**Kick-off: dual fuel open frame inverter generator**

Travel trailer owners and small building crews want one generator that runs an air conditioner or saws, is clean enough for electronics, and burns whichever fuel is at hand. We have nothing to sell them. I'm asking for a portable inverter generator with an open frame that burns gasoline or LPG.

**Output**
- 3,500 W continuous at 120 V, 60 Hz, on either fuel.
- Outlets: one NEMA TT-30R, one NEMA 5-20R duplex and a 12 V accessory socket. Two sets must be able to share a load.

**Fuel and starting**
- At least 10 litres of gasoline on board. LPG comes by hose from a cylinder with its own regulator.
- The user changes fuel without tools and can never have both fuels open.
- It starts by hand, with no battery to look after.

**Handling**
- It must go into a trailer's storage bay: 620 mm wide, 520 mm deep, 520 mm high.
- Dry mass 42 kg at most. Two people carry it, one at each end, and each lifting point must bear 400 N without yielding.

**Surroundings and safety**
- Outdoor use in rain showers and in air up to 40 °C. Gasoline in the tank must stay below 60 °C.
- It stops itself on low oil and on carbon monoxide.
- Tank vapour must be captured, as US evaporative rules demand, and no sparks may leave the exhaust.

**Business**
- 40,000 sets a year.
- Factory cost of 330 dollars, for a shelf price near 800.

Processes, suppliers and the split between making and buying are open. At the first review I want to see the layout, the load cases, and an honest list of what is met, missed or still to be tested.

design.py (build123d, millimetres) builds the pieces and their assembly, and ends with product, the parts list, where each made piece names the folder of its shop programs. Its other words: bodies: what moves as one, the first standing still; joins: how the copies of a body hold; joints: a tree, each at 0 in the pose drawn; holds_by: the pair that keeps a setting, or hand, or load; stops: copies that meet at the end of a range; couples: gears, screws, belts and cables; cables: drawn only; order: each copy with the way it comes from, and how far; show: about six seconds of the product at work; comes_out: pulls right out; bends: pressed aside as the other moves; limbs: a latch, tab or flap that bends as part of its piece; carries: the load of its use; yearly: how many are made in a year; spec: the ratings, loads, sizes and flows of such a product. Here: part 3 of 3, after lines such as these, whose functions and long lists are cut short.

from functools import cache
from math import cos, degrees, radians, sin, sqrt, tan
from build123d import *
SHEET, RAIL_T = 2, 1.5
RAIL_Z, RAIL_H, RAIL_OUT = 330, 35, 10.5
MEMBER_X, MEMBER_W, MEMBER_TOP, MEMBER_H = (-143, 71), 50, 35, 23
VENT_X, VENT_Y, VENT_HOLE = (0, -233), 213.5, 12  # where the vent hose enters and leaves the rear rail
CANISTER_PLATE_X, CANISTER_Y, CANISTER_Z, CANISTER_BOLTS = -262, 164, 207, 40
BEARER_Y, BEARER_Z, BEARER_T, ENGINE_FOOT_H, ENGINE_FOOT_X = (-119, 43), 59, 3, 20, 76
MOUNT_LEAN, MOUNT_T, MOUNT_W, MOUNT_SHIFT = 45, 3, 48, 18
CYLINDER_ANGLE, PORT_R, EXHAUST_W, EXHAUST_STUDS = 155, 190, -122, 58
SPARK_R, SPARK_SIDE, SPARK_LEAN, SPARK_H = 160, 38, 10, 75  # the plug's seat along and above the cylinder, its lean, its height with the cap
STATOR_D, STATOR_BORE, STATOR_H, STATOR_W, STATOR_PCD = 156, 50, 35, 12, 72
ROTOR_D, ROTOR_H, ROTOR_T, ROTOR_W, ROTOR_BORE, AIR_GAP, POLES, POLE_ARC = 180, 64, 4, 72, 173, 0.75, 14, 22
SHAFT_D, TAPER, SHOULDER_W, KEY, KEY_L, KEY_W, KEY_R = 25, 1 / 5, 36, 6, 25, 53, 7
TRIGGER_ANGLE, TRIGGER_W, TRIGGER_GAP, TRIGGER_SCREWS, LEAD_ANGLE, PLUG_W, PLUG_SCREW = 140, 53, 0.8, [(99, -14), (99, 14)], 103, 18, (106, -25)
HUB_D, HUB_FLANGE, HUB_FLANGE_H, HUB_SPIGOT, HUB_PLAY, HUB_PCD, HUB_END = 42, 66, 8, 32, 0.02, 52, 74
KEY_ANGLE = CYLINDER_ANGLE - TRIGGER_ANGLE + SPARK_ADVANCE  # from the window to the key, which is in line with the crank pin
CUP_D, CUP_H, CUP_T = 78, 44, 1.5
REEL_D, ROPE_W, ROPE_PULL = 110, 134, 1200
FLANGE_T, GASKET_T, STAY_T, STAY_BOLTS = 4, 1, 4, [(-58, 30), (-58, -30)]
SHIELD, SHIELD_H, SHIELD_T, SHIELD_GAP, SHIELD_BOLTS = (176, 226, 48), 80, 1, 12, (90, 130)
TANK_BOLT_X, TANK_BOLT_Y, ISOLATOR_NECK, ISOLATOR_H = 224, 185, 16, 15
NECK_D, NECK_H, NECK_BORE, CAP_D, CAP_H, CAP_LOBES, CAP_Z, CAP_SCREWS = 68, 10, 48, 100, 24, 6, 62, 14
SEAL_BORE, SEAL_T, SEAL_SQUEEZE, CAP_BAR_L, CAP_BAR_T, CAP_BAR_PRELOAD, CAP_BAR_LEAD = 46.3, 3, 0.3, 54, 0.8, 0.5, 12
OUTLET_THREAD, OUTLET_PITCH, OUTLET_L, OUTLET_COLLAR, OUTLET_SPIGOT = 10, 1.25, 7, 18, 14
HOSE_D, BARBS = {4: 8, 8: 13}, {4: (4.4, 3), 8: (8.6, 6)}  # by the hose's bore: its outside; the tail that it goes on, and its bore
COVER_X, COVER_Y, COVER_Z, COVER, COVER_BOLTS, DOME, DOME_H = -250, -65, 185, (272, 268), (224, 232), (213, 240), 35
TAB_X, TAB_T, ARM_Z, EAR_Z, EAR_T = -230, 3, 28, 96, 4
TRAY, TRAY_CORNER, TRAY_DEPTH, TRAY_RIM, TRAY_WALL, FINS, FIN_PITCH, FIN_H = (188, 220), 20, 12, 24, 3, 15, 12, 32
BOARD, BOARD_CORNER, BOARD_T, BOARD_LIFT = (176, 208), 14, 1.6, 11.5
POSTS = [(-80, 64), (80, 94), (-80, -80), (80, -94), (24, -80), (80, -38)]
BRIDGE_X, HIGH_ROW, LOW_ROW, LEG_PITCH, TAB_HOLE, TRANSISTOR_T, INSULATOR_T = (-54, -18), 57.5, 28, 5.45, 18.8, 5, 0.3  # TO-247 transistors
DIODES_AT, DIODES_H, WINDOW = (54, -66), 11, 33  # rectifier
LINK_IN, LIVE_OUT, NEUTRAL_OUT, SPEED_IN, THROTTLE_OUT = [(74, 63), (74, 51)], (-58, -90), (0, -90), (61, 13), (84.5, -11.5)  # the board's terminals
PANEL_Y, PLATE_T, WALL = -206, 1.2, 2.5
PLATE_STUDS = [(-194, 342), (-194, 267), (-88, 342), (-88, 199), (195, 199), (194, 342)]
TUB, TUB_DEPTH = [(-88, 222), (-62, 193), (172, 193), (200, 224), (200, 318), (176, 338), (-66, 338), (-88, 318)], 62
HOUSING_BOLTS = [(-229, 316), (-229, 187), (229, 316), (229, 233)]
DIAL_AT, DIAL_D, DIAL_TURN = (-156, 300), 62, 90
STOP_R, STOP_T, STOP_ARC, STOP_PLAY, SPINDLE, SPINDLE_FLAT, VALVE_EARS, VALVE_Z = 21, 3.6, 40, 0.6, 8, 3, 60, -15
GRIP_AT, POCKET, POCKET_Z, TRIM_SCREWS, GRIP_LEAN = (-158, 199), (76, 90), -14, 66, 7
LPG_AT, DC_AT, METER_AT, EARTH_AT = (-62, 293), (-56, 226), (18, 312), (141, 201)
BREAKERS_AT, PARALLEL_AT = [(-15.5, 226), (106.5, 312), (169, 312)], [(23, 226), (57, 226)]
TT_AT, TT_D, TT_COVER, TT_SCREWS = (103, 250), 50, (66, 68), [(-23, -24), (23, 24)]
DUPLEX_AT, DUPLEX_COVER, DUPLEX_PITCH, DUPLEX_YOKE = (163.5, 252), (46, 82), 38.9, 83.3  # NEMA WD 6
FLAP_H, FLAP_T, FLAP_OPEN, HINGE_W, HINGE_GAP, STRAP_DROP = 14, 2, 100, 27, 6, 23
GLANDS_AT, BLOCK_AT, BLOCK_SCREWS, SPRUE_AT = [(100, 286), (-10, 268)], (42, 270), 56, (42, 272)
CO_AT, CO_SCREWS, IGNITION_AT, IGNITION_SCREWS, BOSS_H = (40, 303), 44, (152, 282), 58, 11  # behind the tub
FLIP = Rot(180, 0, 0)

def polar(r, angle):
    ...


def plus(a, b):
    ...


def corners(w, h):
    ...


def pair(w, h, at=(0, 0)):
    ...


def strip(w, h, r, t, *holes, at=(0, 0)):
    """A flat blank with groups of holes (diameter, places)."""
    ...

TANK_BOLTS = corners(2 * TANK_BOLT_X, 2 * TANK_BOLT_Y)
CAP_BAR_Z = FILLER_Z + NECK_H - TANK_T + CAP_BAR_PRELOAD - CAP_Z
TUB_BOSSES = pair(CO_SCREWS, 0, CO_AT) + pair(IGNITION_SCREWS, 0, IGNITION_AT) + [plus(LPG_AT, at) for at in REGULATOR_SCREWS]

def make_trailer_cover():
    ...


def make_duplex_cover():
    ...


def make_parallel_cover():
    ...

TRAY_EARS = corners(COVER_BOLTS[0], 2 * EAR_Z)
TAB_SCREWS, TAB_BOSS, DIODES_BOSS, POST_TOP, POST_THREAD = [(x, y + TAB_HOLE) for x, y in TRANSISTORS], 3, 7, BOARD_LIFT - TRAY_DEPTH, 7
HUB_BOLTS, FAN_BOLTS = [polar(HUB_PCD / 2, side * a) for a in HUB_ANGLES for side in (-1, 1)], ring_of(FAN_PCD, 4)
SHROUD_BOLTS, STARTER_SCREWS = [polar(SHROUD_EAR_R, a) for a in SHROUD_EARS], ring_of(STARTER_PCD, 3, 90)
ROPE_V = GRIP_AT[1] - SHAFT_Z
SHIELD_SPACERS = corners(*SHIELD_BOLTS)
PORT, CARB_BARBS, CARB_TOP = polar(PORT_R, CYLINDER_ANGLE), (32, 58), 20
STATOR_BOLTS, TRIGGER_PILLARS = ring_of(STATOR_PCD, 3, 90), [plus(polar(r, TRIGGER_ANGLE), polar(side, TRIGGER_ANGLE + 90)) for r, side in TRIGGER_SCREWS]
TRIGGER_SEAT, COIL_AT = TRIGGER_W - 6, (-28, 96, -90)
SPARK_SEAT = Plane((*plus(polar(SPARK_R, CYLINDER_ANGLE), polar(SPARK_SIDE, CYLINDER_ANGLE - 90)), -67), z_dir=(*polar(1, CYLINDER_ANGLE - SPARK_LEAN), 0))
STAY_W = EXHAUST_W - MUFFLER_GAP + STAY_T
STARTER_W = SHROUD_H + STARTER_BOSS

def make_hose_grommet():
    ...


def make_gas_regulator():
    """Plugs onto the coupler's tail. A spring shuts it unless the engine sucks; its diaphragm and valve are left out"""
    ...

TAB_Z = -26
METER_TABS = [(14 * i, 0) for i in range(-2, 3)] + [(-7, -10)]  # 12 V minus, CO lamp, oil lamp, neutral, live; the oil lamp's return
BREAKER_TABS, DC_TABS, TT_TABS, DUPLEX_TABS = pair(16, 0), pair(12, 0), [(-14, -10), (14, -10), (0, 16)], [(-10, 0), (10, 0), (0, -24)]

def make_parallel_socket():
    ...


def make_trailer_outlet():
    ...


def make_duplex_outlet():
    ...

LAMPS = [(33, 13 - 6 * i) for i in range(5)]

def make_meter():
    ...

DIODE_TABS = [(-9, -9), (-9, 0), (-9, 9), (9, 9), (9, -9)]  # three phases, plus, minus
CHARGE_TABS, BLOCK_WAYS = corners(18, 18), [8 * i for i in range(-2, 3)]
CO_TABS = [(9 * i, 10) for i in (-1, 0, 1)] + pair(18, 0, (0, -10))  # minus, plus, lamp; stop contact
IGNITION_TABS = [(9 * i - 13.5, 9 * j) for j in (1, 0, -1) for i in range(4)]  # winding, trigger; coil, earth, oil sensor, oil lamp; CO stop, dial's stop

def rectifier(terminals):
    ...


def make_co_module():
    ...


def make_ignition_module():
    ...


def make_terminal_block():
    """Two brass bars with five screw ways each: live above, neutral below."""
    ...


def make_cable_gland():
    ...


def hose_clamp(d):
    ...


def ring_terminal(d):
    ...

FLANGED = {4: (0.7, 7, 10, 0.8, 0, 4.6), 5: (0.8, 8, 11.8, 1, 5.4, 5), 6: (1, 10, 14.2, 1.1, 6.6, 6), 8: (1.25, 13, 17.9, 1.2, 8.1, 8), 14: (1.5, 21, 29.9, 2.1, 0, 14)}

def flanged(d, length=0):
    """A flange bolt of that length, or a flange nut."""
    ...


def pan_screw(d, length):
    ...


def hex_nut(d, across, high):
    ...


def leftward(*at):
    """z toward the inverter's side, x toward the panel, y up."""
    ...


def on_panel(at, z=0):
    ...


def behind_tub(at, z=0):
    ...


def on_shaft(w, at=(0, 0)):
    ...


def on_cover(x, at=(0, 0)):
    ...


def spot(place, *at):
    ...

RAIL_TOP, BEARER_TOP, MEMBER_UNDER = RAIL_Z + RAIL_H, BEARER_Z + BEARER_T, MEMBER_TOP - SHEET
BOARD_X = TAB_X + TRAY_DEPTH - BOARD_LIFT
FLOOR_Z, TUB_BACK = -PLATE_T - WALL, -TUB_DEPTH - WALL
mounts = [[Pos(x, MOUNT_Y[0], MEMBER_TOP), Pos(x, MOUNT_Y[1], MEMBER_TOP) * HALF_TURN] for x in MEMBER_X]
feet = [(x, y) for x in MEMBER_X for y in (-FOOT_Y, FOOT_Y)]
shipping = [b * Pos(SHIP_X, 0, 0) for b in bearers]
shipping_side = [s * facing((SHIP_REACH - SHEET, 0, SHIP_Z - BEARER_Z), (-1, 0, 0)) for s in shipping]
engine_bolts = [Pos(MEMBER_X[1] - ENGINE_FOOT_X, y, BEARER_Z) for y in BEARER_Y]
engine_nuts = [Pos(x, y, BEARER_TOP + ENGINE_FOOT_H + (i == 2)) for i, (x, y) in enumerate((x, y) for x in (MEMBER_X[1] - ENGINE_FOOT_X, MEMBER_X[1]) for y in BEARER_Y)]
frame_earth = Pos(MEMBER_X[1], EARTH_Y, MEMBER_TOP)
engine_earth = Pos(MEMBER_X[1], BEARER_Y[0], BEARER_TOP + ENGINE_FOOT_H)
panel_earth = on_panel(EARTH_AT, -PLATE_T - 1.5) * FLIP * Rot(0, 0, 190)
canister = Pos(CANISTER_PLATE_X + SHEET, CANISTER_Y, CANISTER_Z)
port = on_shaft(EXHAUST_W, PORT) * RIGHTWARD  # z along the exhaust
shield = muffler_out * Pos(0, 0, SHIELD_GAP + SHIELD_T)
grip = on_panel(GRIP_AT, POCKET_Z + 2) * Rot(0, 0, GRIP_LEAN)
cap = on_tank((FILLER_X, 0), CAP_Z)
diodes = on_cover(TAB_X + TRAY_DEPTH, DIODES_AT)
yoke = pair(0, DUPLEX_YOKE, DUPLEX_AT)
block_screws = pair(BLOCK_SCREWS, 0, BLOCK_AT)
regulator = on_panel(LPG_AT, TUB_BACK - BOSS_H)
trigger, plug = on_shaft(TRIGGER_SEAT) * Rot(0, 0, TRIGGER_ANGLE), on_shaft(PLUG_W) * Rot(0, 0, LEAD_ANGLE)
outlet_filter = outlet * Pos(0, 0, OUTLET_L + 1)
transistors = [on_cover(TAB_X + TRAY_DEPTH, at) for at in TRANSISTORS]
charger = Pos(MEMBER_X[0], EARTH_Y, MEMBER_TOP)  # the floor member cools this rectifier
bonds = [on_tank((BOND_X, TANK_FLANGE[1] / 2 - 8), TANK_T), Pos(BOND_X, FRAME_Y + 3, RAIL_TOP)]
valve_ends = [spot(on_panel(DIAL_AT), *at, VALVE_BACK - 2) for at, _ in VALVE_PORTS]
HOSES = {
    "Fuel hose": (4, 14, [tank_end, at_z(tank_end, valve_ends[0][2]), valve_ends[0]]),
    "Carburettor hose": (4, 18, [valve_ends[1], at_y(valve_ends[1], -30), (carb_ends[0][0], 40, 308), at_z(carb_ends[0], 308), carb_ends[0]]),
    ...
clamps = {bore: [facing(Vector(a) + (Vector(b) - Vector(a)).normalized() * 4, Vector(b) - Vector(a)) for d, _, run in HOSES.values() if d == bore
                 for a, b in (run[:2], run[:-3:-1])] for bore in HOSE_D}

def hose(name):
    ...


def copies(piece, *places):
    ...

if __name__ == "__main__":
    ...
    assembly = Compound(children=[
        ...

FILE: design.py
        *copies(make_parallel_socket(), *map(on_panel, PARALLEL_AT)),  # Parallel socket
        *copies(hex_nut(10, 16, 5), *[on_panel(at, -PLATE_T) * FLIP for at in PARALLEL_AT]),  # Socket nut
        *copies(make_parallel_cover(), *map(on_panel, PARALLEL_AT)),  # Parallel cover
        on_panel(TT_AT) * make_trailer_outlet(),  # Trailer outlet-1

        on_panel(TT_AT) * make_trailer_cover(),  # Trailer cover-1
        on_panel(DUPLEX_AT) * make_duplex_outlet(),  # Duplex outlet-1
        on_panel(DUPLEX_AT) * make_duplex_cover(),  # Duplex cover-1
        on_panel(METER_AT) * make_meter(),  # Meter-1
        on_panel(plus(METER_AT, (-19, 7)), 1.3) * strip(39, 17, 2, 1),  # Meter display-1
        *copies(strip(5, 4, 0, 1.5), *[on_panel(plus(METER_AT, at), 1.3) for at in LAMPS]),  # Meter lamp
        charger * rectifier(CHARGE_TABS),  # Charging rectifier-1
        behind_tub(CO_AT) * make_co_module(),  # CO module-1
        behind_tub(IGNITION_AT) * make_ignition_module(),  # Ignition module-1
        regulator * make_gas_regulator(),  # Gas regulator-1
        on_panel(BLOCK_AT, -TUB_DEPTH) * make_terminal_block(),  # Terminal block-1

        *copies(make_cable_gland(), *[on_panel(at, TUB_BACK) * FLIP for at in GLANDS_AT]),  # Cable gland
        *copies(hex_nut(20, 26, 6), *[on_panel(at, -TUB_DEPTH) for at in GLANDS_AT]),  # Gland nut
        *copies(ring_terminal(4), *[b * Pos(0, 0, 1) for b in bonds]),  # Tank terminal
        *copies(ring_terminal(6), frame_earth * Rot(0, 0, -20), panel_earth),  # Earth terminal
        engine_earth * ring_terminal(8),  # Engine terminal-1
        hose("Fuel hose"),  # Fuel hose-1
        hose("Carburettor hose"),  # Carburettor hose-1
        hose("Coupler hose"),  # Coupler hose-1
        hose("Gas hose"),  # Gas hose-1
        hose("Vent hose"),  # Vent hose-1
        hose("Purge hose"),  # Purge hose-1

        *copies(make_hose_grommet(), *[Pos(x, VENT_Y, z) for x, z in zip(VENT_X, (RAIL_TOP - RAIL_T, RAIL_Z))]),  # Hose grommet
        *copies(hose_clamp(HOSE_D[4]), *clamps[4]),  # Small hose clamp
        *copies(hose_clamp(HOSE_D[8]), *clamps[8]),  # Large hose clamp
        *copies(flanged(6, 10), *[shield * Pos(*at, 0) for at in SHIELD_SPACERS],
                *[canister * leftward(-SHEET, y, z) for y, z in pair(0, CANISTER_BOLTS)]),  # Bolt M6x10
        *copies(flanged(6, 12), *[on_cover(TAB_X - 3, at) for at in corners(*COVER_BOLTS)], *[on_panel(at, 2) for at in HOUSING_BOLTS],
                *[s * Pos(0, 0, -SHEET) * FLIP for s in shipping], *shipping_side, frame_earth * Pos(0, 0, 1)),  # Bolt M6x12
        *copies(flanged(6, 14), *[on_shaft(ROTOR_W + CUP_T, at) for at in HUB_BOLTS]),  # Bolt M6x14
        *copies(flanged(6, 16), *[Pos(*at, MEMBER_UNDER - 6) * FLIP for at in feet], *[on_shaft(3.5, at) for at in SHROUD_BOLTS],
                *[on_cover(TAB_X - EAR_T, at) for at in TRAY_EARS]),  # Bolt M6x16
        *copies(flanged(6, 25), *[Pos(*at, RAIL_TOP + SHEET + ISOLATOR_H + 1.5) for at in TANK_BOLTS]),  # Bolt M6x25
        *copies(flanged(6, 50), *[on_shaft(STATOR_W + STATOR_H, at) for at in STATOR_BOLTS]),  # Bolt M6x50
        *copies(flanged(8, 20), *[on_shaft(STAY_W - STAY_T, at) * FLIP for at in STAY_BOLTS]),  # Bolt M8x20
        *copies(flanged(8, 35), *[b * FLIP for b in engine_bolts]),  # Bolt M8x35
        *copies(flanged(4), *[on_panel(at, FLOOR_Z) * FLIP for at in PLATE_STUDS], *[on_panel(at, -PLATE_T - 2) * FLIP for at in yoke],
                *[on_panel(at, TUB_BACK) * FLIP for at in block_screws], *[b * Pos(0, 0, 2) for b in bonds]),  # Nut M4
        *copies(flanged(5), *[on_panel(at, POCKET_Z - WALL) * FLIP for at in pair(0, TRIM_SCREWS, GRIP_AT)], charger * Pos(0, 0, -SHEET) * FLIP),  # Nut M5
        *copies(flanged(6), *[Pos(*at, MEMBER_TOP) for at in feet], *[s * Pos(0, 0, -2 * SHEET) * FLIP for s in shipping_side],
                frame_earth * Pos(0, 0, -SHEET) * FLIP, on_panel(EARTH_AT, 1.6), panel_earth * Pos(0, 0, 1)),  # Nut M6
        *copies(flanged(8), *[m * Pos(0, 0, -SHEET) * FLIP for side in mounts for m in side], *[Pos(MEMBER_X[0], y, BEARER_TOP) for y in BEARER_Y],
                *engine_nuts, *[port * Pos(*at, GASKET_T + FLANGE_T) for at in pair(0, EXHAUST_STUDS)]),  # Nut M8
        *copies(pan_screw(3, 8), *[on_cover(BOARD_X - BOARD_T, at) for at in POSTS]),  # Screw M3x8
        *copies(pan_screw(3, 10), *[t * Pos(0, TAB_HOLE, INSULATOR_T + TRANSISTOR_T) for t in transistors]),  # Screw M3x10
        *copies(pan_screw(4, 8), on_panel(DIAL_AT, 9), *[on_panel(plus(TT_AT, at)) for at in TT_SCREWS], *[on_shaft(ROTOR_W + 3, at) for at in FAN_BOLTS]),  # Screw M4x8
        *copies(pan_screw(4, 12), *[on_panel(at, 3 - TUB_DEPTH) for at in block_screws], *[trigger * Pos(*at, 3) for at in TRIGGER_SCREWS]),  # Screw M4x12
        *copies(pan_screw(5, 12), *[on_panel(at, POCKET_Z + 2.5) for at in pair(0, TRIM_SCREWS, GRIP_AT)]),  # Screw M5x12
        *copies(pan_screw(5, 20), *[r * Pos(0, 0, DIODES_H) for r in (diodes, charger)]),  # Screw M5x20
        *copies(pan_screw(4.2, 13), *[on_shaft(STARTER_W + 2, at) for at in STARTER_SCREWS], *[on_panel(at, VALVE_Z - 3) * FLIP for at in pair(VALVE_EARS, 0, DIAL_AT)],
                *[cap * Pos(*at, CAP_BAR_Z - CAP_BAR_T) * FLIP for at in pair(0, CAP_SCREWS)], *[behind_tub(at, 3) for at in TUB_BOSSES], plug * Pos(*PLUG_SCREW, 3)),  # Tapping screw
    ])


# ---------- the product
def thread(d, pitch, start, end, male=False):
    ends = [[0, 0, p] if isinstance(p, (int, float)) else list(p) for p in (start, end)]
    return {"male": male, "d": d, "pitch": pitch, "from": ends[0], "to": ends[1]}


def tapped(d, pitch, places, z0, z1, male=False):
    return [thread(d, pitch, (*at, z0), (*at, z1), male) for at in places]


def bought(name, material, finish, grams, *threads, **more):
    return {"bought": name, "material": material, "finish": finish, "grams": grams, **({"threads": list(threads)} if threads else {}), **more}


def made(material, finish, *names, **more):
    return {n: {"folder": n.lower().replace(" ", "_"), "material": material, "finish": finish, **more} for n in names}


def each(name, *numbers):
    """Copies by number: each("Nut", 3) is one, each("Nut", 1, 4) the first to the fourth."""
    return [f"{name}-{i}" for i in range(numbers[0], numbers[-1] + 1)]


def joined(how, firsts, seconds):
    firsts, seconds = ([c] if isinstance(c, str) else c for c in (firsts, seconds))
    count = max(len(firsts), len(seconds))
    return [[a, b, how] for a, b in zip(firsts * count, (seconds * count)[:count])]


def put(names, way=None, travel=0, **more):
    return {"put": [names] if isinstance(names, str) else names, **({"from": list(way), "travel": travel} if way else {}), **more}


def group(name, *steps):
    return {"group": name, "steps": list(steps)}


BLACK, ZINC, PLASTIC, RUBBER = "#45484d paint", "zinc steel", "#4b4e53 plastic", "#505256 rubber"
ENGINE = "four-stroke dual fuel engine 224 cc, 6.5 hp, with air guides, carburettor, automatic choke, throttle stepper, ignition coil, spark plug and air cleaner"
STATOR, STARTER = "wound stator 156 x 35, 21 slots, three-phase, 20 A for a 190 V link, with charging and ignition windings", "recoil starter with nylon housing, rewind spring, two pawls and 1.4 m of rope"
VALVE, METER, DC_SOCKET = "dual fuel selector valve, gasoline - off - LPG, with detents and engine stop switch", "generator meter 120 V 1 W with five LED lamps", "accessory socket 12 V 10 A with lid and ring nut"
PIECES = {
    **made("mild steel S235", BLACK, "Frame loop", "Tie rod", "Hook", "Axle sleeve", "Exhaust pipe"),
    **made("steel DC01", BLACK, "Side rail", "Rear rail", "Tank lug", "Panel lug", "Cover arm", "Cover hanger", "Canister bracket", "Handle plate",
           "Axle clevis", "Bearer", "Exhaust flange", "Muffler shell", "Muffler baffle", "Muffler stay", "Heat shield", "Heat screen"),
    **made("steel DC01", "light grey paint", "Panel plate"),
    **made("steel DC01", ZINC, "Shipping bracket", "Starter cup"),
    **made("structural steel S355", BLACK, "Floor member"), **made("spring steel", ZINC, "Cap bar", flexible=True),
    **made("steel DC01", ZINC, "Rotor cup", threads=tapped(4, 0.7, FAN_BOLTS, 0, -ROTOR_T)),
    **made("steel DC01", "#f2b600 paint", "Tank top", "Tank bottom", "Filler neck"),
    **made("mild steel S235", "#f2b600 paint", "Tank outlet", threads=[thread(OUTLET_THREAD, OUTLET_PITCH, OUTLET_L, -2)]),
    **made("sintered steel", "steel", "Rotor hub", threads=tapped(6, 1, HUB_BOLTS, ROTOR_W - ROTOR_T - SHOULDER_W, ROTOR_W - ROTOR_T - SHOULDER_W - HUB_FLANGE_H)),
    **made("aluminium A380", "aluminium", "Heat sink", threads=tapped(3, 0.5, POSTS, POST_TOP, POST_TOP - POST_THREAD)
           + tapped(3, 0.5, TAB_SCREWS, -TRAY_DEPTH, -TRAY_DEPTH - TRAY_WALL - TAB_BOSS) + tapped(5, 0.8, [DIODES_AT], -TRAY_DEPTH, -TRAY_DEPTH - TRAY_WALL - DIODES_BOSS)),
    **made("FR4", "green plastic", "Inverter board"),
    **made("PP V0", "#74787e plastic", "Panel housing", "Inverter cover"),
    **made("PA6-GF30", PLASTIC, "Fan", "Shroud", "Magnet cage", "Fuel cap", "Starter grip"),
    **made("ASA", "#f2b600 plastic", "Dial", "Grip trim"),
    **made("rubber NBR", "#f2b600 rubber", "Dial cap"),
    **made("rubber NBR", RUBBER, "Trailer cover", "Duplex cover", "Parallel cover", "Coupler cap", "Grip cap", "Isolator", "Isolator ring", "Cap seal"),
    "Engine": bought(ENGINE, "cast aluminium", "aluminium", 12600, *tapped(6, 1, STATOR_BOLTS, STATOR_W, -8), *tapped(6, 1, SHROUD_BOLTS, 0, -14),
                     *tapped(4, 0.7, TRIGGER_PILLARS, TRIGGER_SEAT, TRIGGER_SEAT - 12),
                     *tapped(8, 1.25, STAY_BOLTS, STAY_W, STAY_W + 22), *tapped(8, 1.25, pair(0, EXHAUST_STUDS, PORT), EXHAUST_W - 2, EXHAUST_W - 16, True)),
    "Crankshaft": bought(ENGINE, "forged steel", "steel", 360, thread(14, 1.5, HUB_END - 3, HUB_END + 17, True)),
    "Key": bought("sunk key 6 x 6 x 25 with round ends", "steel C45", "steel", 7),
    "Stator": bought(STATOR, "electrical steel", "steel", 3600), "Winding": bought(STATOR, "copper", "copper", 300),
    "Magnet": bought("ferrite arc magnet 173 x 157.5 x 35", "ferrite", "dark grey paint", 42),
    "Ignition trigger": bought("ignition trigger, inductive pickup coil", "PA6", PLASTIC, 20),
    "Ignition module": bought("capacitor discharge ignition module with 4000 rpm limiter, stop inputs and low oil cut-out", "ABS", PLASTIC, 45),
    "Alternator plug": bought("latching connector, plug and socket, 3 poles, 30 A", "PA6", "white plastic", 18),
    "Starter case": bought(STARTER, "PA6-GF30", PLASTIC, 170), "Starter reel": bought(STARTER, "PA6", "white plastic", 180),
    "Short mount": bought("inclined vibration mount, 45 degrees, studs M8 x 13 and 14", "steel", "dark grey paint", 140,
                          thread(8, 1.25, -1, -13, True), *tapped(8, 1.25, [(0, MOUNT_SHIFT)], 25, 38, True)),
    "Long mount": bought("inclined vibration mount, 45 degrees, studs M8 x 13 and 35", "steel", "dark grey paint", 150,
                         thread(8, 1.25, -1, -13, True), *tapped(8, 1.25, [(0, MOUNT_SHIFT)], 39, 59, True)),
    "Foot": bought("rubber foot 30 x 33 with steel washer, screw hole M6", "rubber", RUBBER, 22),
    "Link rectifier": bought("three-phase bridge rectifier 35 A for a 190 V link", "epoxy on aluminium", PLASTIC, 20),
    "Power transistor": bought("N-channel MOSFET 600 V, 31 milliohm, TO-247", "epoxy on copper", "dark grey plastic", 6),
    "Insulating pad": bought("thermal insulating pad for TO-247, 25 x 20 x 0.3, 0.5 K/W, 4 kV", "silicone on glass cloth", "light grey rubber", 0.4),
    "Exhaust gasket": bought("graphite exhaust gasket, studs 58", "graphite on steel", "dark grey paint", 8),
    "Spark arrester": bought("spark arrester screen with band clamp, for a 25 mm pipe", "stainless steel 304", "stainless steel", 18),
    "Canister": bought("carbon canister 320 cc with brass inserts M6", "PA6", PLASTIC, 230, *[thread(6, 1, (0, 0, z), (11, 0, z)) for _, z in pair(0, CANISTER_BOLTS)]),
    "Strainer": bought("filler strainer 40 x 60", "PA6", "white plastic", 8),
    "Outlet filter": bought("fuel outlet fitting M10 x 1.25 with nylon screen, tail 4", "brass", "brass", 14, thread(OUTLET_THREAD, OUTLET_PITCH, -1, -OUTLET_L - 3, True)),
    "Sealing ring": bought("flat sealing ring DIN 7603 10 x 14 x 1, copper, for M10", "copper", "copper", 0.7),
    "Hose grommet": bought("rubber grommet for a 12 mm hole, 12 x 8, 1.5 mm panel", "rubber", RUBBER, 0.9, flexible=True),
    "Level gauge": bought("float level gauge with a 19 mm stem", "acetal", "light grey plastic", 20),
    "Rollover valve": bought("rollover vent valve with a 19 mm stem", "acetal", PLASTIC, 18),
    "Tank grommet": bought("fuel tank grommet for a 24 mm hole, bore 18, NBR", "rubber NBR", RUBBER, 2),
    "Tank bush": bought("steel spacer 9 x 6.6 x 15", "steel", ZINC, 3), "Tank washer": bought("large or penny washer M6, 25 x 1.5, zinc steel", "steel", ZINC, 5),
    "Fuel valve": bought(VALVE, "zinc", "zinc", 110), "Valve spindle": bought(VALVE, "brass", "brass", 14, thread(4, 0.7, 6.5, -5)),
    "LPG coupler": bought("self-sealing LPG quick coupler, M16 x 1.5, plug-in tail 13 with O-ring", "brass", "brass", 90, thread(16, 1.5, 0, -13, True)),
    "Gas regulator": bought("LPG zero-pressure demand regulator, shut without intake suction, 0.03 bar in, 1.5 kg/h, tail 8", "cast aluminium", "aluminium", 170),
    "Coupler nut": {"bought": "ISO4035 M16x1.5"}, "Socket nut": {"bought": "ISO4035 M10x1"},
    "DC socket": bought(DC_SOCKET, "PA6", PLASTIC, 20, thread(28, 2, 0, -14, True)), "DC lid": bought(DC_SOCKET, "rubber", RUBBER, 4),
    "DC ring nut": bought("ring nut M28 x 2 for an accessory socket", "PA6", PLASTIC, 3, thread(28, 2, 0, 6)),
    **{f"{name} breaker": bought(f"push-to-reset circuit breaker {amps} A with screw terminals", "bakelite", PLASTIC, 22, thread(11, 1, -PLATE_T, 5, True))
       for name, amps in (("DC", 8), ("Trailer", 30), ("Duplex", 20))},
    "Breaker boot": bought("breaker boot with knurled nut M11 x 1", "PVC", "light grey plastic", 3, thread(11, 1, 0, 4.5)),
    "Parallel socket": bought("safety socket 4 mm, 32 A, M10 x 1, with screw terminal", "PA6", "#b3231b plastic", 8, thread(10, 1, 0, -12, True)),
    "Trailer outlet": bought("receptacle NEMA TT-30R, 125 V 30 A, with screw terminals", "bakelite", PLASTIC, 95, *tapped(4, 0.7, TT_SCREWS, -PLATE_T, -PLATE_T - 5)),
    "Duplex outlet": bought("duplex receptacle NEMA 5-20R, 125 V 20 A, with screw terminals", "bakelite", PLASTIC, 70),
    "Terminal block": bought("distribution terminal block, 2 poles of 5 ways, 10 mm2, 450 V, 57 A", "PA6", "light grey plastic", 55),
    "Earth stud": bought("double-ended weld stud M6 with collar, 13 and 12 long, copper plated", "mild steel S235", "copper plated steel", 6, thread(6, 1, -1, -13, True), thread(6, 1, 2.5, 12, True)),
    "Earth washer": {"bought": "ISO7089 M6"},
    "Meter": bought(METER, "ABS", "dark grey plastic", 60), "Meter display": bought(METER, "glass", "#9fb59a plastic", 2), "Meter lamp": bought(METER, "PC", "green plastic", 0.1),
    "Charging rectifier": bought("bridge rectifier 25 A for the 12 V outlet", "epoxy on aluminium", PLASTIC, 20), "CO module": bought("CO shutoff module 12 V, with stop contact and latching lamp output", "ABS", "light grey plastic", 25),
    "Cable gland": bought("cable gland M20 x 1.5, clamps 6 to 12", "PA6", PLASTIC, 9, thread(20, 1.5, -1, -9, True)),
    "Gland nut": bought("lock nut M20 x 1.5 for a cable gland", "PA6", PLASTIC, 2, thread(20, 1.5, 0, 6)),
    "Tank terminal": bought("crimp ring terminal M4, 4 to 6 mm2", "copper", "tin", 1.5),
    "Earth terminal": bought("crimp ring terminal M6, 4 to 6 mm2", "copper", "tin", 2), "Engine terminal": bought("crimp ring terminal M8, 4 to 6 mm2", "copper", "tin", 3),
    **{name: bought(f"{name.lower()} {bore} x {HOSE_D[bore]}, NBR", "rubber NBR", RUBBER, 5 * bore, flexible=True) for name, (bore, _, _) in HOSES.items()},
    **{f"{size} hose clamp": bought(f"spring band clamp {d}", "spring steel", ZINC, 1, flexible=True) for size, d in zip(("Small", "Large"), HOSE_D.values())},
    "Weld nut": bought("hexagon weld nut M6, DIN 929", "mild steel S235", BLACK, 3, thread(6, 1, 0, 5)),
    "Weld spacer": bought("weld spacer 14 x 12, tapped M6", "mild steel S235", BLACK, 11, thread(6, 1, 0, SHIELD_GAP)),
    "Weld stud": bought("weld stud M4 x 10, ISO 13918 PT, steel 4.8, copper plated", "mild steel S235", "copper plated steel", 0.9, thread(4, 0.7, 2, 10, True)),
    **{f"Bolt M{d}x{n}": bought(f"serrated hex flange bolt M{d} x {n}, class 8.8, zinc plated, DIN 6921", "steel, class 8.8", ZINC, round(d * d * (n + 20) / 160),
                                thread(d, FLANGED[d][0], min(-1, 22 - n), -n, True)) for d, n in ((6, 10), (6, 12), (6, 16), (6, 25), (6, 50), (8, 20), (8, 35))},
    "Bolt M6x14": bought("serrated hex flange bolt M6 x 14, class 10.9, zinc flake, DIN 6921", "steel, class 10.9", ZINC, 8, thread(6, 1, -1, -14, True)),  # 15 N m, on degreased faces
    **{name: bought(f"serrated flange lock nut M{d}{' x 1.5' * (d == 14)}, class 8, zinc plated", "steel, class 8", ZINC, round(d**3 / 60, 1), thread(d, FLANGED[d][0], 0, FLANGED[d][5]))
       for name, d in (("Nut M4", 4), ("Nut M5", 5), ("Nut M6", 6), ("Nut M8", 8), ("Rotor nut", 14))},
    **{f"Screw {size}": {"bought": f"ISO7045 {size}"} for size in ("M3x8", "M3x10", "M4x8", "M4x12", "M5x12", "M5x20")},  # bought with a locking patch
    "Tapping screw": {"bought": "TAPPING 4.2x13"}}


LEFT_LOOP, RIGHT_LOOP, PLATE_1, HOUSING = "Frame loop-2", "Frame loop-1", "Panel plate-1", "Panel housing-1"
HOSE_ENDS = {"Fuel hose": ("Outlet filter", "Fuel valve"), "Carburettor hose": ("Fuel valve", "Engine"), "Vent hose": ("Rollover valve", "Canister"),
             "Purge hose": ("Canister", "Engine"), "Coupler hose": ("Gas regulator", "Fuel valve"), "Gas hose": ("Fuel valve", "Engine")}
HOSE_CLAMPS = list(zip(each("Small hose clamp", 1, 8) + each("Large hose clamp", 1, 4), [f"{name}-1" for name in HOSE_ENDS for _ in range(2)]))

JOINS = [
    # MIG welds of the frame; the nuts are projection welded
    [LEFT_LOOP, RIGHT_LOOP, "weld"],
    *joined("weld", ["Side rail-1", "Rear rail-1", *each("Floor member", 1, 2), "Canister bracket-1", "Handle plate-1", *each("Panel lug", 1, 2)], LEFT_LOOP),
    *joined("weld", ["Side rail-2", "Rear rail-1", *each("Floor member", 1, 2), *each("Hook", 1, 2), *each("Axle clevis", 1, 2), *each("Panel lug", 3, 4)], RIGHT_LOOP),
    *joined("weld", ["Tie rod-1", *each("Tank lug", 1, 2), *each("Cover hanger", 1, 2)], "Side rail-1"),
    *joined("weld", ["Tie rod-1", *each("Tank lug", 3, 4)], "Side rail-2"),
    *joined("weld", each("Cover arm", 1, 2), "Floor member-1"),
    *joined("weld", each("Axle sleeve", 1, 2), each("Axle clevis", 1, 2)),
    *joined("weld", "Heat screen-1", ["Side rail-2", "Rear rail-1"]),
    *joined("weld", each("Weld nut", 1, 18), [*each("Tank lug", 1, 4), *each("Panel lug", 1, 4), *["Cover arm-2", "Cover hanger-2", "Cover arm-1", "Cover hanger-1"] * 2,
                                              *each("Bearer", 1, 2)]),
    # tank and muffler are seam welded round their rims and MIG welded elsewhere; the studs are stud welded
    *joined("weld", ["Tank bottom-1", "Filler neck-1"], "Tank top-1"), ["Tank outlet-1", "Tank bottom-1", "weld"],
    *joined("weld", each("Muffler shell", 1, 2), "Muffler baffle-1"), *joined("weld", each("Exhaust pipe", 1, 2), each("Muffler shell", 1, 2)),
    ["Exhaust flange-1", "Exhaust pipe-1", "weld"], *joined("weld", "Muffler stay-1", ["Muffler shell-1", "Exhaust pipe-1"]), *joined("weld", each("Weld spacer", 1, 4), "Muffler shell-2"),
    *joined("weld", [*each("Weld stud", 1, 8), "Earth stud-1"], PLATE_1), *joined("weld", each("Weld stud", 9, 10), ["Tank top-1", "Rear rail-1"]),
    ["Spark arrester-1", "Exhaust pipe-2", "clamp"], *joined("glue", [*each("Magnet", 1, POLES), "Magnet cage-1"], "Rotor cup-1"), *joined("solder", each("Power transistor", 1, 4), "Inverter board-1"),
    ["Key-1", "Crankshaft-1", "press"], *joined("snap", each("Hose grommet", 1, 2), "Rear rail-1"),
    *joined("snap", each("Tank grommet", 1, 2), "Tank top-1"), *joined("press", ["Level gauge-1", "Rollover valve-1"], each("Tank grommet", 1, 2)),
    ["Strainer-1", "Tank top-1", "rests"], ["Cap seal-1", "Fuel cap-1", "press"],
    *joined("snap", ["Meter-1", "Trailer cover-1", "Duplex cover-1", *each("Parallel cover", 1, 2)], PLATE_1),
    ["Coupler cap-1", "LPG coupler-1", "press"],  # pulled off by hand, it then hangs on its tether
    ["Dial cap-1", "Dial-1", "press"], ["Grip cap-1", "Starter grip-1", "press"],
    # hoses are stretched over barbs; LPG comes through the cylinder's own regulator and a hose that plugs into the coupler
    *[[f"{name}-1", f"{end}-1", "press"] for name, ends in HOSE_ENDS.items() for end in ends], *[[clamp, on, "clamp"] for clamp, on in HOSE_CLAMPS]]

LEFT, RIGHT, FRONT, BACK, ABOVE, BELOW = (-1, 0, 0), (1, 0, 0), (0, -1, 0), (0, 1, 0), (0, 0, 1), (0, 0, -1)


def fitted(name, base, way, *copies_on_it, travel=20):
    return group(name, put(base), *[put(c, way, travel) for c in copies_on_it])


ORDER = [
    put(RIGHT_LOOP), put(LEFT_LOOP, LEFT, 40), put(each("Floor member", 1, 2), ABOVE, 40), put("Side rail-1", LEFT, 40), put("Tie rod-1", RIGHT, 40),
    put("Side rail-2", RIGHT, 40), put("Rear rail-1", BACK, 40), put("Heat screen-1", path=[[0, 0, 2], [-20, -20, 0], [0, 0, 60]]), put(each("Tank lug", 1, 4), ABOVE, 20), put(each("Panel lug", 1, 4), BACK, 20),
    put(each("Cover arm", 1, 2), ABOVE, 30), put(each("Cover hanger", 1, 2), BELOW, 20), put("Canister bracket-1", FRONT, 20), put("Handle plate-1", RIGHT, 20),
    put(each("Hook", 1, 2), BELOW, 30), put(each("Axle clevis", 1, 2), BELOW, 55), put(each("Axle sleeve", 1, 2), ABOVE, 30),
    put(each("Weld nut", 1, 4), BELOW, 10), put(each("Weld nut", 5, 8), BACK, 6), put(each("Weld nut", 9, 16), RIGHT, 10), put("Weld stud-10", ABOVE, 15),
    put("Hose grommet-1", ABOVE, 10), put("Hose grommet-2", BELOW, 10),
    put(each("Foot", 1, 4), BELOW, 40), put(each("Bolt M6x16", 1, 4), BELOW, 45), put(each("Nut M6", 1, 4), ABOVE, 15),
    put(each("Short mount", 1, 2) + each("Long mount", 1, 2), ABOVE, 30), put(each("Nut M8", 1, 4), BELOW, 25),
    put("Earth terminal-1", ABOVE, 10), put("Bolt M6x12-13", ABOVE, 20), put("Nut M6-7", BELOW, 25),
    put("Charging rectifier-1", ABOVE, 20), put("Screw M5x20-2", ABOVE, 30), put("Nut M5-3", BELOW, 25),
    fitted("front bearer", "Bearer-1", ABOVE, "Weld nut-17"), put("@front bearer", ABOVE, 55),
    fitted("rear bearer", "Bearer-2", ABOVE, "Weld nut-18"), put("@rear bearer", ABOVE, 55), put(each("Nut M8", 5, 6), ABOVE, 20),
    put("Canister-1", RIGHT, 40), put(each("Bolt M6x10", 5, 6), LEFT, 20),
    group("engine", put(["Engine-1", "Crankshaft-1"]), put(["Stator-1", *each("Winding", 1, 2)], LEFT, 100), put(each("Bolt M6x50", 1, 3), LEFT, 60),
          put("Key-1", (0, *polar(1, 180 - KEY_ANGLE)), 10),
          group("rotor", put("Rotor cup-1"), put("Rotor hub-1", RIGHT, 70), put("Starter cup-1", LEFT, 30), put(each("Bolt M6x14", 1, len(HUB_BOLTS)), LEFT, 60),
                put(each("Magnet", 1, POLES), RIGHT, 50), put("Magnet cage-1", RIGHT, 50), put("Fan-1", LEFT, 50), put(each("Screw M4x8", 4, 7), LEFT, 50)),
          put("@rotor", LEFT, 90), put("Rotor nut-1", LEFT, 50), put("Ignition trigger-1", LEFT, 60), put(each("Screw M4x12", 3, 4), LEFT, 60),
          put("Shroud-1", LEFT, 130), put(each("Bolt M6x16", 5, 7), LEFT, 30), put("Alternator plug-1", ABOVE, 20), put("Tapping screw-14", LEFT, 30),
          put(["Starter case-1", "Starter reel-1"], LEFT, 55), put(each("Tapping screw", 1, 3), LEFT, 45)),
    put("@engine", path=[[0, 0, 40], [0, 14, 0], [0, 0, 380]]), put(each("Bolt M8x35", 1, 2), BELOW, 40),
    put("Engine terminal-1", path=[[0, 0, 13], [0, -40, 0]]), put(["Nut M8-7", "Nut M8-9"], path=[[0, 0, 13], [20, -20, 0]]), put(["Nut M8-8", "Nut M8-10"], ABOVE, 14),
    put("Exhaust gasket-1", RIGHT, 20),
    group("muffler", put("Muffler shell-1"), put("Exhaust pipe-1", LEFT, 20), put("Muffler stay-1", LEFT, 35), put("Exhaust flange-1", LEFT, 10),
          fitted("outer shell", "Muffler shell-2", RIGHT, "Exhaust pipe-2", each("Weld spacer", 1, 4)), put("Muffler baffle-1", RIGHT, 20), put("@outer shell", RIGHT, 20),
          put("Heat shield-1", RIGHT, 110), put(each("Bolt M6x10", 1, 4), RIGHT, 20), put("Spark arrester-1", RIGHT, 20)),
    put("@muffler", path=[[18, 0, 0], [0, -30, 0], [160, 0, 0]]), put(each("Nut M8", 11, 12), path=[[12, 0, 0], [0, 100, 0]]), put(each("Bolt M8x20", 1, 2), RIGHT, 30),
    fitted("inverter", "Heat sink-1", LEFT, ["Link rectifier-1", *each("Insulating pad", 1, 4)], each("Power transistor", 1, 4), ["Screw M5x20-1", *each("Screw M3x10", 1, 4)],
           "Inverter board-1", each("Screw M3x8", 1, len(POSTS))),  # its flying leads are fitted, and the tray is then filled with resin, which is not drawn
    put("@inverter", LEFT, 90), put(each("Bolt M6x16", 8, 11), LEFT, 30),
    put("Inverter cover-1", LEFT, 70), put(each("Bolt M6x12", 1, 4), LEFT, 40),
    group("tank", put("Tank top-1"), put("Filler neck-1", ABOVE, 20), fitted("tank floor", "Tank bottom-1", BELOW, "Tank outlet-1"), put("@tank floor", BELOW, 20),
          put(["Weld stud-9", *each("Tank grommet", 1, 2)], ABOVE, 15), put(["Level gauge-1", "Rollover valve-1", "Strainer-1"], ABOVE, 90),
          put("Sealing ring-1", BELOW, 10), put("Outlet filter-1", BELOW, 45), put(each("Isolator", 1, 4), BELOW, 20), put(each("Tank bush", 1, 4), ABOVE, 20),
          put(each("Isolator ring", 1, 4), ABOVE, 20)),
    put("@tank", path=[[0, 0, 20], [0, -450, 0]]), put(each("Tank washer", 1, 4), ABOVE, 10), put(each("Bolt M6x25", 1, 4), ABOVE, 30),
    put(each("Tank terminal", 1, 2), ABOVE, 15), put(each("Nut M4", 11, 12), ABOVE, 15),
    fitted("cap", "Fuel cap-1", BELOW, "Cap seal-1", "Cap bar-1", each("Tapping screw", 6, 7)),
    put("@cap", ABOVE, 30, turn={"at": spot(cap, 0, 0, 0), "axis": ABOVE, "angle": 90}),
    group("plate", put(PLATE_1), put([*each("Weld stud", 1, 8), "Earth stud-1"], BACK, 15),
          put(["Meter-1", "Meter display-1", *each("Meter lamp", 1, 5)], FRONT, 40), put(["LPG coupler-1", *each("Parallel socket", 1, 2)], FRONT, 80),
          put(["DC socket-1", "DC lid-1"], FRONT, 40), put(["Coupler nut-1", "DC ring nut-1", *each("Socket nut", 1, 2)], BACK, 80),
          put(["DC breaker-1", "Trailer breaker-1", "Duplex breaker-1", "Trailer outlet-1", "Duplex outlet-1"], BACK, 20),
          put(each("Breaker boot", 1, 3) + each("Screw M4x8", 2, 3), FRONT, 20), put(each("Nut M4", 7, 8), BACK, 30),
          put("Earth terminal-2", BACK, 15), put("Nut M6-9", BACK, 30), put("Earth washer-1", FRONT, 20), put("Nut M6-8", FRONT, 20),
          put(["Trailer cover-1", "Duplex cover-1", *each("Parallel cover", 1, 2), "Coupler cap-1"], FRONT, 20)),
    group("panel", put(HOUSING), put(each("Cable gland", 1, 2), BACK, 20), put(each("Gland nut", 1, 2), FRONT, 80),
          put("Terminal block-1", FRONT, 80), put(each("Screw M4x12", 1, 2), FRONT, 80), put(each("Nut M4", 9, 10), BACK, 20),
          put("@plate", FRONT, 90), put(each("Nut M4", 1, 6), BACK, 70), put(["CO module-1", "Ignition module-1", "Gas regulator-1"], BACK, 20), put(each("Tapping screw", 8, 13), BACK, 30),
          put(["Fuel valve-1", "Valve spindle-1"], BACK, 30), put(each("Tapping screw", 4, 5), BACK, 40),
          put("Dial-1", FRONT, 20), put("Screw M4x8-1", FRONT, 30), put("Dial cap-1", FRONT, 10),
          put("Grip trim-1", FRONT, 35), put(each("Screw M5x12", 1, 2), FRONT, 40), put(each("Nut M5", 1, 2), BACK, 15)),
    put("@panel", FRONT, 115), put(each("Bolt M6x12", 5, 8), FRONT, 25), put("Starter grip-1", FRONT, 30), put("Grip cap-1", FRONT, 10),
    # each hose is led into place with its clamps on it, and pushed onto its barbs
    *[put(f"{name}-1", in_place="threaded") for name in HOSES], *[put(clamp, along=on) for clamp, on in HOSE_CLAMPS],
    # the shipping brackets lock the mounts, and the owner takes them off before use; here they stay on
    put(each("Shipping bracket", 1, 2), BELOW, 50), put(each("Bolt M6x12", 9, 10), BELOW, 20),
    put("Bolt M6x12-11", LEFT, 15), put("Bolt M6x12-12", RIGHT, 15), put("Nut M6-5", RIGHT, 12), put("Nut M6-6", LEFT, 12)]


# Wiring, as runs of points
def wire(colour, d, *points):
    points = [Vector(p) for p in points]
    ways = [(points[min(i + 1, len(points) - 1)] - points[max(i - 1, 0)]).normalized() for i in range(len(points))]
    return {"d": d, "finish": f"{colour} rubber", "through": [["frame", list(p), list(way)] for p, way in zip(points, ways)]}


def core(colour, d, *corners):
    """A power core: straight from corner to corner, with bends of three times its size."""
    with BuildLine() as run:
        FilletPolyline(*corners, radius=3 * d)
    edges = run.wire().order_edges()
    stations = [(e, t) for e in edges for t in ((0,) if e.geom_type == GeomType.LINE else (0, 0.5))] + [(edges[-1], 1)]
    return {"d": d, "finish": f"{colour} rubber", "through": [["frame", list(e @ t), list(e % t)] for e, t in stations]}


def lug(at, offset=(0, 0)):
    """A screw terminal behind the plate: its ring lug leads the core away sideways."""
    return spot(on_panel(plus(at, offset)), 0, 0, TAB_Z - 6)


def way(i, rise):
    """The i-th way of the terminal block, and a corner that lies rise above the block's middle (live) or below it (neutral)."""
    return [spot(on_panel(BLOCK_AT, 9 - TUB_DEPTH), BLOCK_WAYS[i], y, 0) for y in (12 if rise > 0 else -12, rise)]


def tab(at, offset=(0, 0)):
    """A terminal behind the plate, and the bend behind it."""
    return [spot(on_panel(plus(at, offset)), 0, 0, z) for z in (TAB_Z - 6, TAB_Z - 20)]


def module_tab(module, offset, high):
    return [spot(module, *offset, high + rise) for rise in (-1, 5)]


def via(*places, z=-46):
    return [spot(on_panel(at), 0, 0, z) for at in places]


def gland(which, angle, heights=(12, -2, -20, -26), r=2.9):
    """A core on its way out of the tub: gland 0 takes 120 V and earth, gland 1 the low voltages."""
    return [spot(on_panel(plus(GLANDS_AT[which], polar(r, angle))), 0, 0, z - TUB_DEPTH) for z in heights]


def loom(i, *points):
    """The i-th core of a bundle."""
    return [(x + 2 * (i % 3 - 1), y + 3 * (i % 3 - 1), z + 3 * (i // 3)) for x, y, z in points]


def on_board(u, v, high=BOARD_T):
    return [spot(on_cover(BOARD_X), u, v, z) for z in (high, 22)]


def to_tray(v):
    """Down past the fins, and over the tray's front edge at the height v."""
    edge = TRAY[0] / 2 + 5
    return [spot(on_cover(x), u, v + rise, 0) for x, u, rise in ((-204, edge + 2, 30), (-226, edge, 0), (-251, edge, 0), (-260, edge - 8, 0))]


def to_charger(i):
    """Down past the shroud to the i-th terminal of the charging rectifier."""
    return loom(i, (-8, -118, 248), (-9, -138, 233), (-16, -160, 172), (-80, -166, 148), (-140, -156, 110), (-153, -122, 80), (-153, -97, 66)) + module_tab(charger, CHARGE_TABS[i], DIODES_H + 7)[::-1]


def lead(i, *path):
    """The i-th of the nine leads that leave the shroud; path gives radius and place along the shaft."""
    return [spot(on_shaft(w) * Rot(0, 0, LEAD_ANGLE), r, 3.6 * (i - 4), 0) for r, w in path]


def link(colour, d, a, b, *between):
    return wire(colour, d, *a, *between, *b[::-1])


FROM_STATOR, OVER_RIM = [(66, 5.5), (86, 4), (104, 4)], [(112, 2), (117, -8)]
OVER_SHROUD, TO_INVERTER = [(10, -102, 294), (-28, -101, 299), (-100, -102, 278)], [(-140, -112, 266), (-174, -146, 248)]
trailer_in, trailer_out = (lug(BREAKERS_AT[1], t) for t in BREAKER_TABS)
duplex_in, duplex_out = (lug(BREAKERS_AT[2], t) for t in BREAKER_TABS)
dc_out, dc_in = (tab(BREAKERS_AT[0], t) for t in BREAKER_TABS)
dc_minus, dc_plus = (tab(DC_AT, t) for t in DC_TABS)
tt_live, tt_neutral, tt_earth = (lug(TT_AT, t) for t in TT_TABS)
duplex_neutral, duplex_live, duplex_earth = (lug(DUPLEX_AT, t) for t in DUPLEX_TABS)
meter = [tab(METER_AT, t) for t in METER_TABS]
co_minus, co_plus, co_lamp, *co_stop = (module_tab(behind_tub(CO_AT), t, 13) for t in CO_TABS)
ignition = [module_tab(behind_tub(IGNITION_AT), t, 13) for t in IGNITION_TABS]
diode_tabs = [on_board(*plus(DIODES_AT, at), DIODES_H + 6 - BOARD_LIFT) for at in DIODE_TABS]
engine_plug = lambda i: [spot(on_shaft(-44 - 7 * i), 10, v, 0) for v in (96, 112)]
earth_stud = [spot(panel_earth, x, 0, z) for x, z in ((21, 2.5), (39, 5.5))]
earth_frame = [spot(frame_earth * Rot(0, 0, -20), x, 0, z) for x, z in ((21, 2.5), (34, 4))]
CABLES = [
    # alternator, its plug, rectifier and inverter; one phase also gives the inverter the engine's speed
    *[wire("blue", 3.5, *lead(i, *FROM_STATOR, (112, 9), (113, PLUG_W + 1))) for i in (3, 4, 5)],
    *[link("blue", 3.5, lead(3 + i, (113, PLUG_W + 41), (113, PLUG_W + 56)), diode_tabs[i], *loom(3 + i, *TO_INVERTER), *to_tray(4 * i - 72)) for i in range(3)],
    *[link(colour, 4, end, on_board(*at), *[spot(on_cover(-260), u, v, 0) for v in (-40, 30)]) for colour, end, at, u in zip(("red", "black"), diode_tabs[3:], LINK_IN, (68, 76))],
    link("blue", 1.5, diode_tabs[2], on_board(*SPEED_IN)),
    # inverter, terminal block, breakers, outlets and meter: each way of the block takes one core
    core("black", 5, *way(4, 35), (97, -175, 292), *gland(0, 120, (6, -33)), (29, -96, 299), (-68, -97, 306), (-108, -116, 274), (-201, -176, 201),
         (-259, -161, 138), (-246, -112, 85), *on_board(*LIVE_OUT)[::-1]),
    core("white", 5, *way(4, -23), (73, -179, 226), *gland(0, 240, (19, -33)), (66, -102, 281), (-81, -85, 306), (-155, -137, 246), (-190, -167, 197),
         (-257, -163, 132), (-266, -151, 122), *on_board(*NEUTRAL_OUT)[::-1]),
    core("black", 5, *way(2, 29), trailer_in), core("black", 5, trailer_out, (110, -163, 282), (105, -164, 272), tt_live), core("white", 5, *way(2, -34), (85, -162, 232), tt_neutral),
    core("black", 4, *way(3, 18), (57, -153, 302), duplex_in), core("black", 4, duplex_out, (175, -168, 282), duplex_live), core("white", 4, *way(3, -32), (98, -158, 238), duplex_neutral),
    core("black", 5, *way(1, 21), (-1, -148, 335), (2, -162, 287), lug(PARALLEL_AT[0])), core("white", 5, *way(1, -23), lug(PARALLEL_AT[1])),
    link("black", 2, way(0, 24), meter[4]), link("white", 2, way(0, -24), meter[3], *via((12, 252), (12, 292))),
    # earth: outlets, plate, frame, engine and tank
    core("green", 4, tt_earth, (142, -172, 240), duplex_earth), core("green", 4, duplex_earth, (149, -175, 226), (112, -181, 218), *earth_stud[::-1]),
    core("green", 4, *earth_stud, (86, -174, 219), (108, -169, 263), (105, -170, 281), *gland(0, 0, (14, -33)), (122, -118, 190), (126, -92, 72), *earth_frame[::-1]),
    link("green", 4, [spot(engine_earth, x, 0, 2.5) for x in (23, 45)], earth_frame, (134, -108, 76), (126, -94, 52)),
    link("green", 4, *[[spot(b, x, 0, z) for x, z in ((19, 3.5), (38, 6))] for b in bonds], spot(bonds[0], 52, 12, 6)),
    # 12 V: charging winding, rectifier, breaker, socket, CO module and the meter's lamps
    *[wire("yellow", 2.5, *lead(i, *FROM_STATOR, *OVER_RIM), *loom(i, (-6, -84, 276)), *to_charger(3 * i)) for i in range(2)],
    wire("red", 2.5, *dc_in, *gland(1, 240), *to_charger(1)), link("red", 2.5, dc_out, dc_plus), wire("black", 2.5, *dc_minus, *gland(1, 300), *to_charger(2)),
    link("red", 2, dc_in, co_plus, *gland(1, 0)), link("black", 2, dc_minus, co_minus, *gland(1, 180)), link("black", 2, dc_minus, meter[0], *via((-34, 280))),
    link("orange", 2, meter[1], co_lamp, *gland(1, 120)), link("orange", 2, meter[2], ignition[7], *gland(1, 60), (60, -106, 274), (120, -104, 274)),
    link("black", 2, meter[5], ignition[5], *gland(1, 0, r=0), (60, -104, 271), (120, -102, 271)),  # the oil lamp returns to the ignition's earth; the 12 V side floats
    # ignition: its winding and the trigger feed the module, which fires the coil; the oil sensor, the CO module and the dial each stop it
    *[link("brown", 2, lead(i, *FROM_STATOR, *OVER_RIM), end, *loom(i, (10, -50, 288), (110, -96, 282))) for i, end in zip((2, 6), ignition[:2])],
    *[link("green", 2, [spot(trigger, 107, 4 * i - 30, z) for z in (3, -14)] + [spot(on_shaft(4, polar(r, a)), 0, 0, 0) for r, a in ((110, 128), (97, 121), (87, 118))],
           end, *lead(i, *FROM_STATOR[1:], *OVER_RIM), *loom(i, (10, -50, 288), (110, -96, 282))) for i, end in zip((7, 8), ignition[2:4])],
    *[link("grey", 2, engine_plug(1 + i), end, *loom(i, (110, -96, 282))) for i, end in enumerate(ignition[4:7])],
    *[link("grey", 2, a, b, *loom(i, (100, -104, 304))) for i, (a, b) in enumerate(zip(co_stop, ignition[8:10]))],
    *[link("grey", 2, end, via(*[plus(DIAL_AT, (4 * i, y)) for y in (-20, -30)], z=-26), *loom(6 + i, (100, -102, 296), *OVER_SHROUD), (-124, -136, 270)) for i, end in enumerate(ignition[10:])],
    wire("black", 7, *[spot(on_shaft(0), *p) for p in (COIL_AT, (-40, 108, -78), (-100, 146, -67), (-145, 160, -67), (-170, 159, -67))], spot(on_shaft(0) * SPARK_SEAT.location, 0, 0, SPARK_H - 8)),
    # the inverter sets the throttle through a five-core lead
    link("grey", 4, engine_plug(0), on_board(*THROTTLE_OUT), *loom(4, *OVER_SHROUD, *TO_INVERTER), *to_tray(THROTTLE_OUT[1])),
    wire("black", 4, *[spot(on_panel(LPG_AT), *p) for p in ((0, -19, 12), (0, -27, 10), (0, -28, 3), (0, -19, 0))]),  # tether of the coupler's cap
    # the rope's turns in the reel's groove are left out
    {"d": 4, "finish": "white rubber", "through": [["reel", spot(on_shaft(ROPE_W), 0, REEL_D / 2 - 18, 0), FRONT], ["frame", spot(on_shaft(ROPE_W), 58, ROPE_V, 0), FRONT],
                                                   ["frame", spot(grip, 0, 0, -8), FRONT], ["grip", spot(grip, 0, 0, 4), FRONT]]}]


def flap(name, copy, at, root, z):
    """A rubber lid that swings about its strap, root above its middle (below, if negative)."""
    return {"name": name, "of": copy, "box": [[-40, -60 if root > 0 else root, -1.1], [40, root if root > 0 else 60, FLAP_H + 1]],
            "at": spot(on_panel(at), 0, root, z), "axis": LEFT if root > 0 else RIGHT, "range": [0, FLAP_OPEN]}

SHAFT_AT, FULL_TURNS = spot(on_shaft(0), 0, 0, 0), 4 * 360

product = {
    "name": "Dual fuel open frame inverter generator", "yearly": 40000, "pieces": PIECES, "joins": JOINS, "order": ORDER, "cables": CABLES,
    # the engine floats on its rubber mounts and the tank on its isolators, but both count as frame
    "bodies": {"frame": [RIGHT_LOOP],
               "rotor": ["Crankshaft-1", "Key-1", "Rotor hub-1", "Rotor cup-1", *each("Magnet", 1, POLES), "Magnet cage-1", "Starter cup-1", "Fan-1", "Rotor nut-1",
                         *each("Screw M4x8", 4, 7), *each("Bolt M6x14", 1, len(HUB_BOLTS))],
               "reel": ["Starter reel-1"], "grip": ["Starter grip-1", "Grip cap-1"], "dial": ["Valve spindle-1", "Dial-1", "Dial cap-1", "Screw M4x8-1"],
               "cap": ["Fuel cap-1", "Cap seal-1", "Cap bar-1", *each("Tapping screw", 6, 7)]},
    "joints": [
        {"name": "crank", "type": "hinge", "on": "frame", "moves": "rotor", "at": SHAFT_AT, "axis": RIGHT},
        {"name": "reel", "type": "hinge", "on": "frame", "moves": "reel", "at": SHAFT_AT, "axis": RIGHT},
        # the grip leaves its pocket but stays on the rope, whose length ends the pull; the starter's spring draws it back
        {"name": "pull", "type": "slide", "on": "frame", "moves": "grip", "at": spot(grip, 0, 0, 0), "axis": FRONT, "range": [0, ROPE_PULL], "comes_out": True},
        {"name": "dial", "type": "hinge", "on": "frame", "moves": "dial", "at": spot(on_panel(DIAL_AT), 0, 0, 0), "axis": FRONT, "range": [-DIAL_TURN, DIAL_TURN],
         "holds_by": ["Fuel valve-1", "Valve spindle-1"]},
        # the cap clicks shut against its stop; a quarter turn back frees its bar from the lugs, and there it lifts off
        {"name": "cap", "type": "hinge", "on": "frame", "moves": "cap", "at": spot(cap, 0, 0, 0), "axis": ABOVE, "range": [0, 90], "holds_by": ["Cap bar-1", "Filler neck-1"]}],
    "bends": [["Cap bar-1", "Filler neck-1"]],
    "stops": [{"joint": "dial", "at": end, "between": ["Dial-1", HOUSING]} for end in (-DIAL_TURN, DIAL_TURN)]
             + [{"joint": "cap", "at": end, "between": ["Fuel cap-1", "Filler neck-1"]} for end in (0, 90)]
             + [{"joint": "pull", "at": 0, "between": ["Starter grip-1", HOUSING]}],
    "couples": [{"follows": "reel", "drive": "pull", "ratio": 1 / radians(REEL_D / 2 - 10), "cable": True}],
    "limbs": [flap("trailer flap", "Trailer cover-1", TT_AT, TT_COVER[1] / 2 + 2.5, 6), flap("duplex flap", "Duplex cover-1", DUPLEX_AT, DUPLEX_COVER[1] / 2 + 2.5, 6),
              *[flap(f"parallel flap {i}", f"Parallel cover-{i}", at, -17, 1.5) for i, at in enumerate(PARALLEL_AT, 1)]],  # the DC socket's lid flips up likewise
    "show": [{"move": {"dial": -DIAL_TURN}, "seconds": 0.8}, {"move": {"pull": 320, "crank": 410}, "seconds": 0.8},
             {"move": {"pull": 0, "crank": FULL_TURNS}, "seconds": 1, "steady": True}, {"light": True, "seconds": 0.4},
             {"move": {"trailer flap": FLAP_OPEN, "duplex flap": FLAP_OPEN, "crank": 2 * FULL_TURNS}, "seconds": 1.2, "steady": True},
             {"move": {"crank": 4 * FULL_TURNS}, "seconds": 1.8, "steady": True}],
    "carries": [{"on": [LEFT_LOOP, RIGHT_LOOP], "newtons": 800}],
    "spec": {"size": [555, 460, 470], "grams": 39300, "volts": 120, "watts": 3500, "loads": [{"joint": "dial", "newton_metres": 3}],
             "flows": [{"of": "gasoline", "bar": 0.05, "in": spot(outlet_filter, 0, 0, -5), "out": valve_ends[0], "open": {"dial": -DIAL_TURN}, "bore": BARBS[4][1] - 0.2},
                       {"of": "LPG", "bar": 0.03, "in": spot(on_panel(LPG_AT), 0, 0, 1), "out": valve_ends[2], "open": {"dial": DIAL_TURN}, "bore": 5.5}]}}
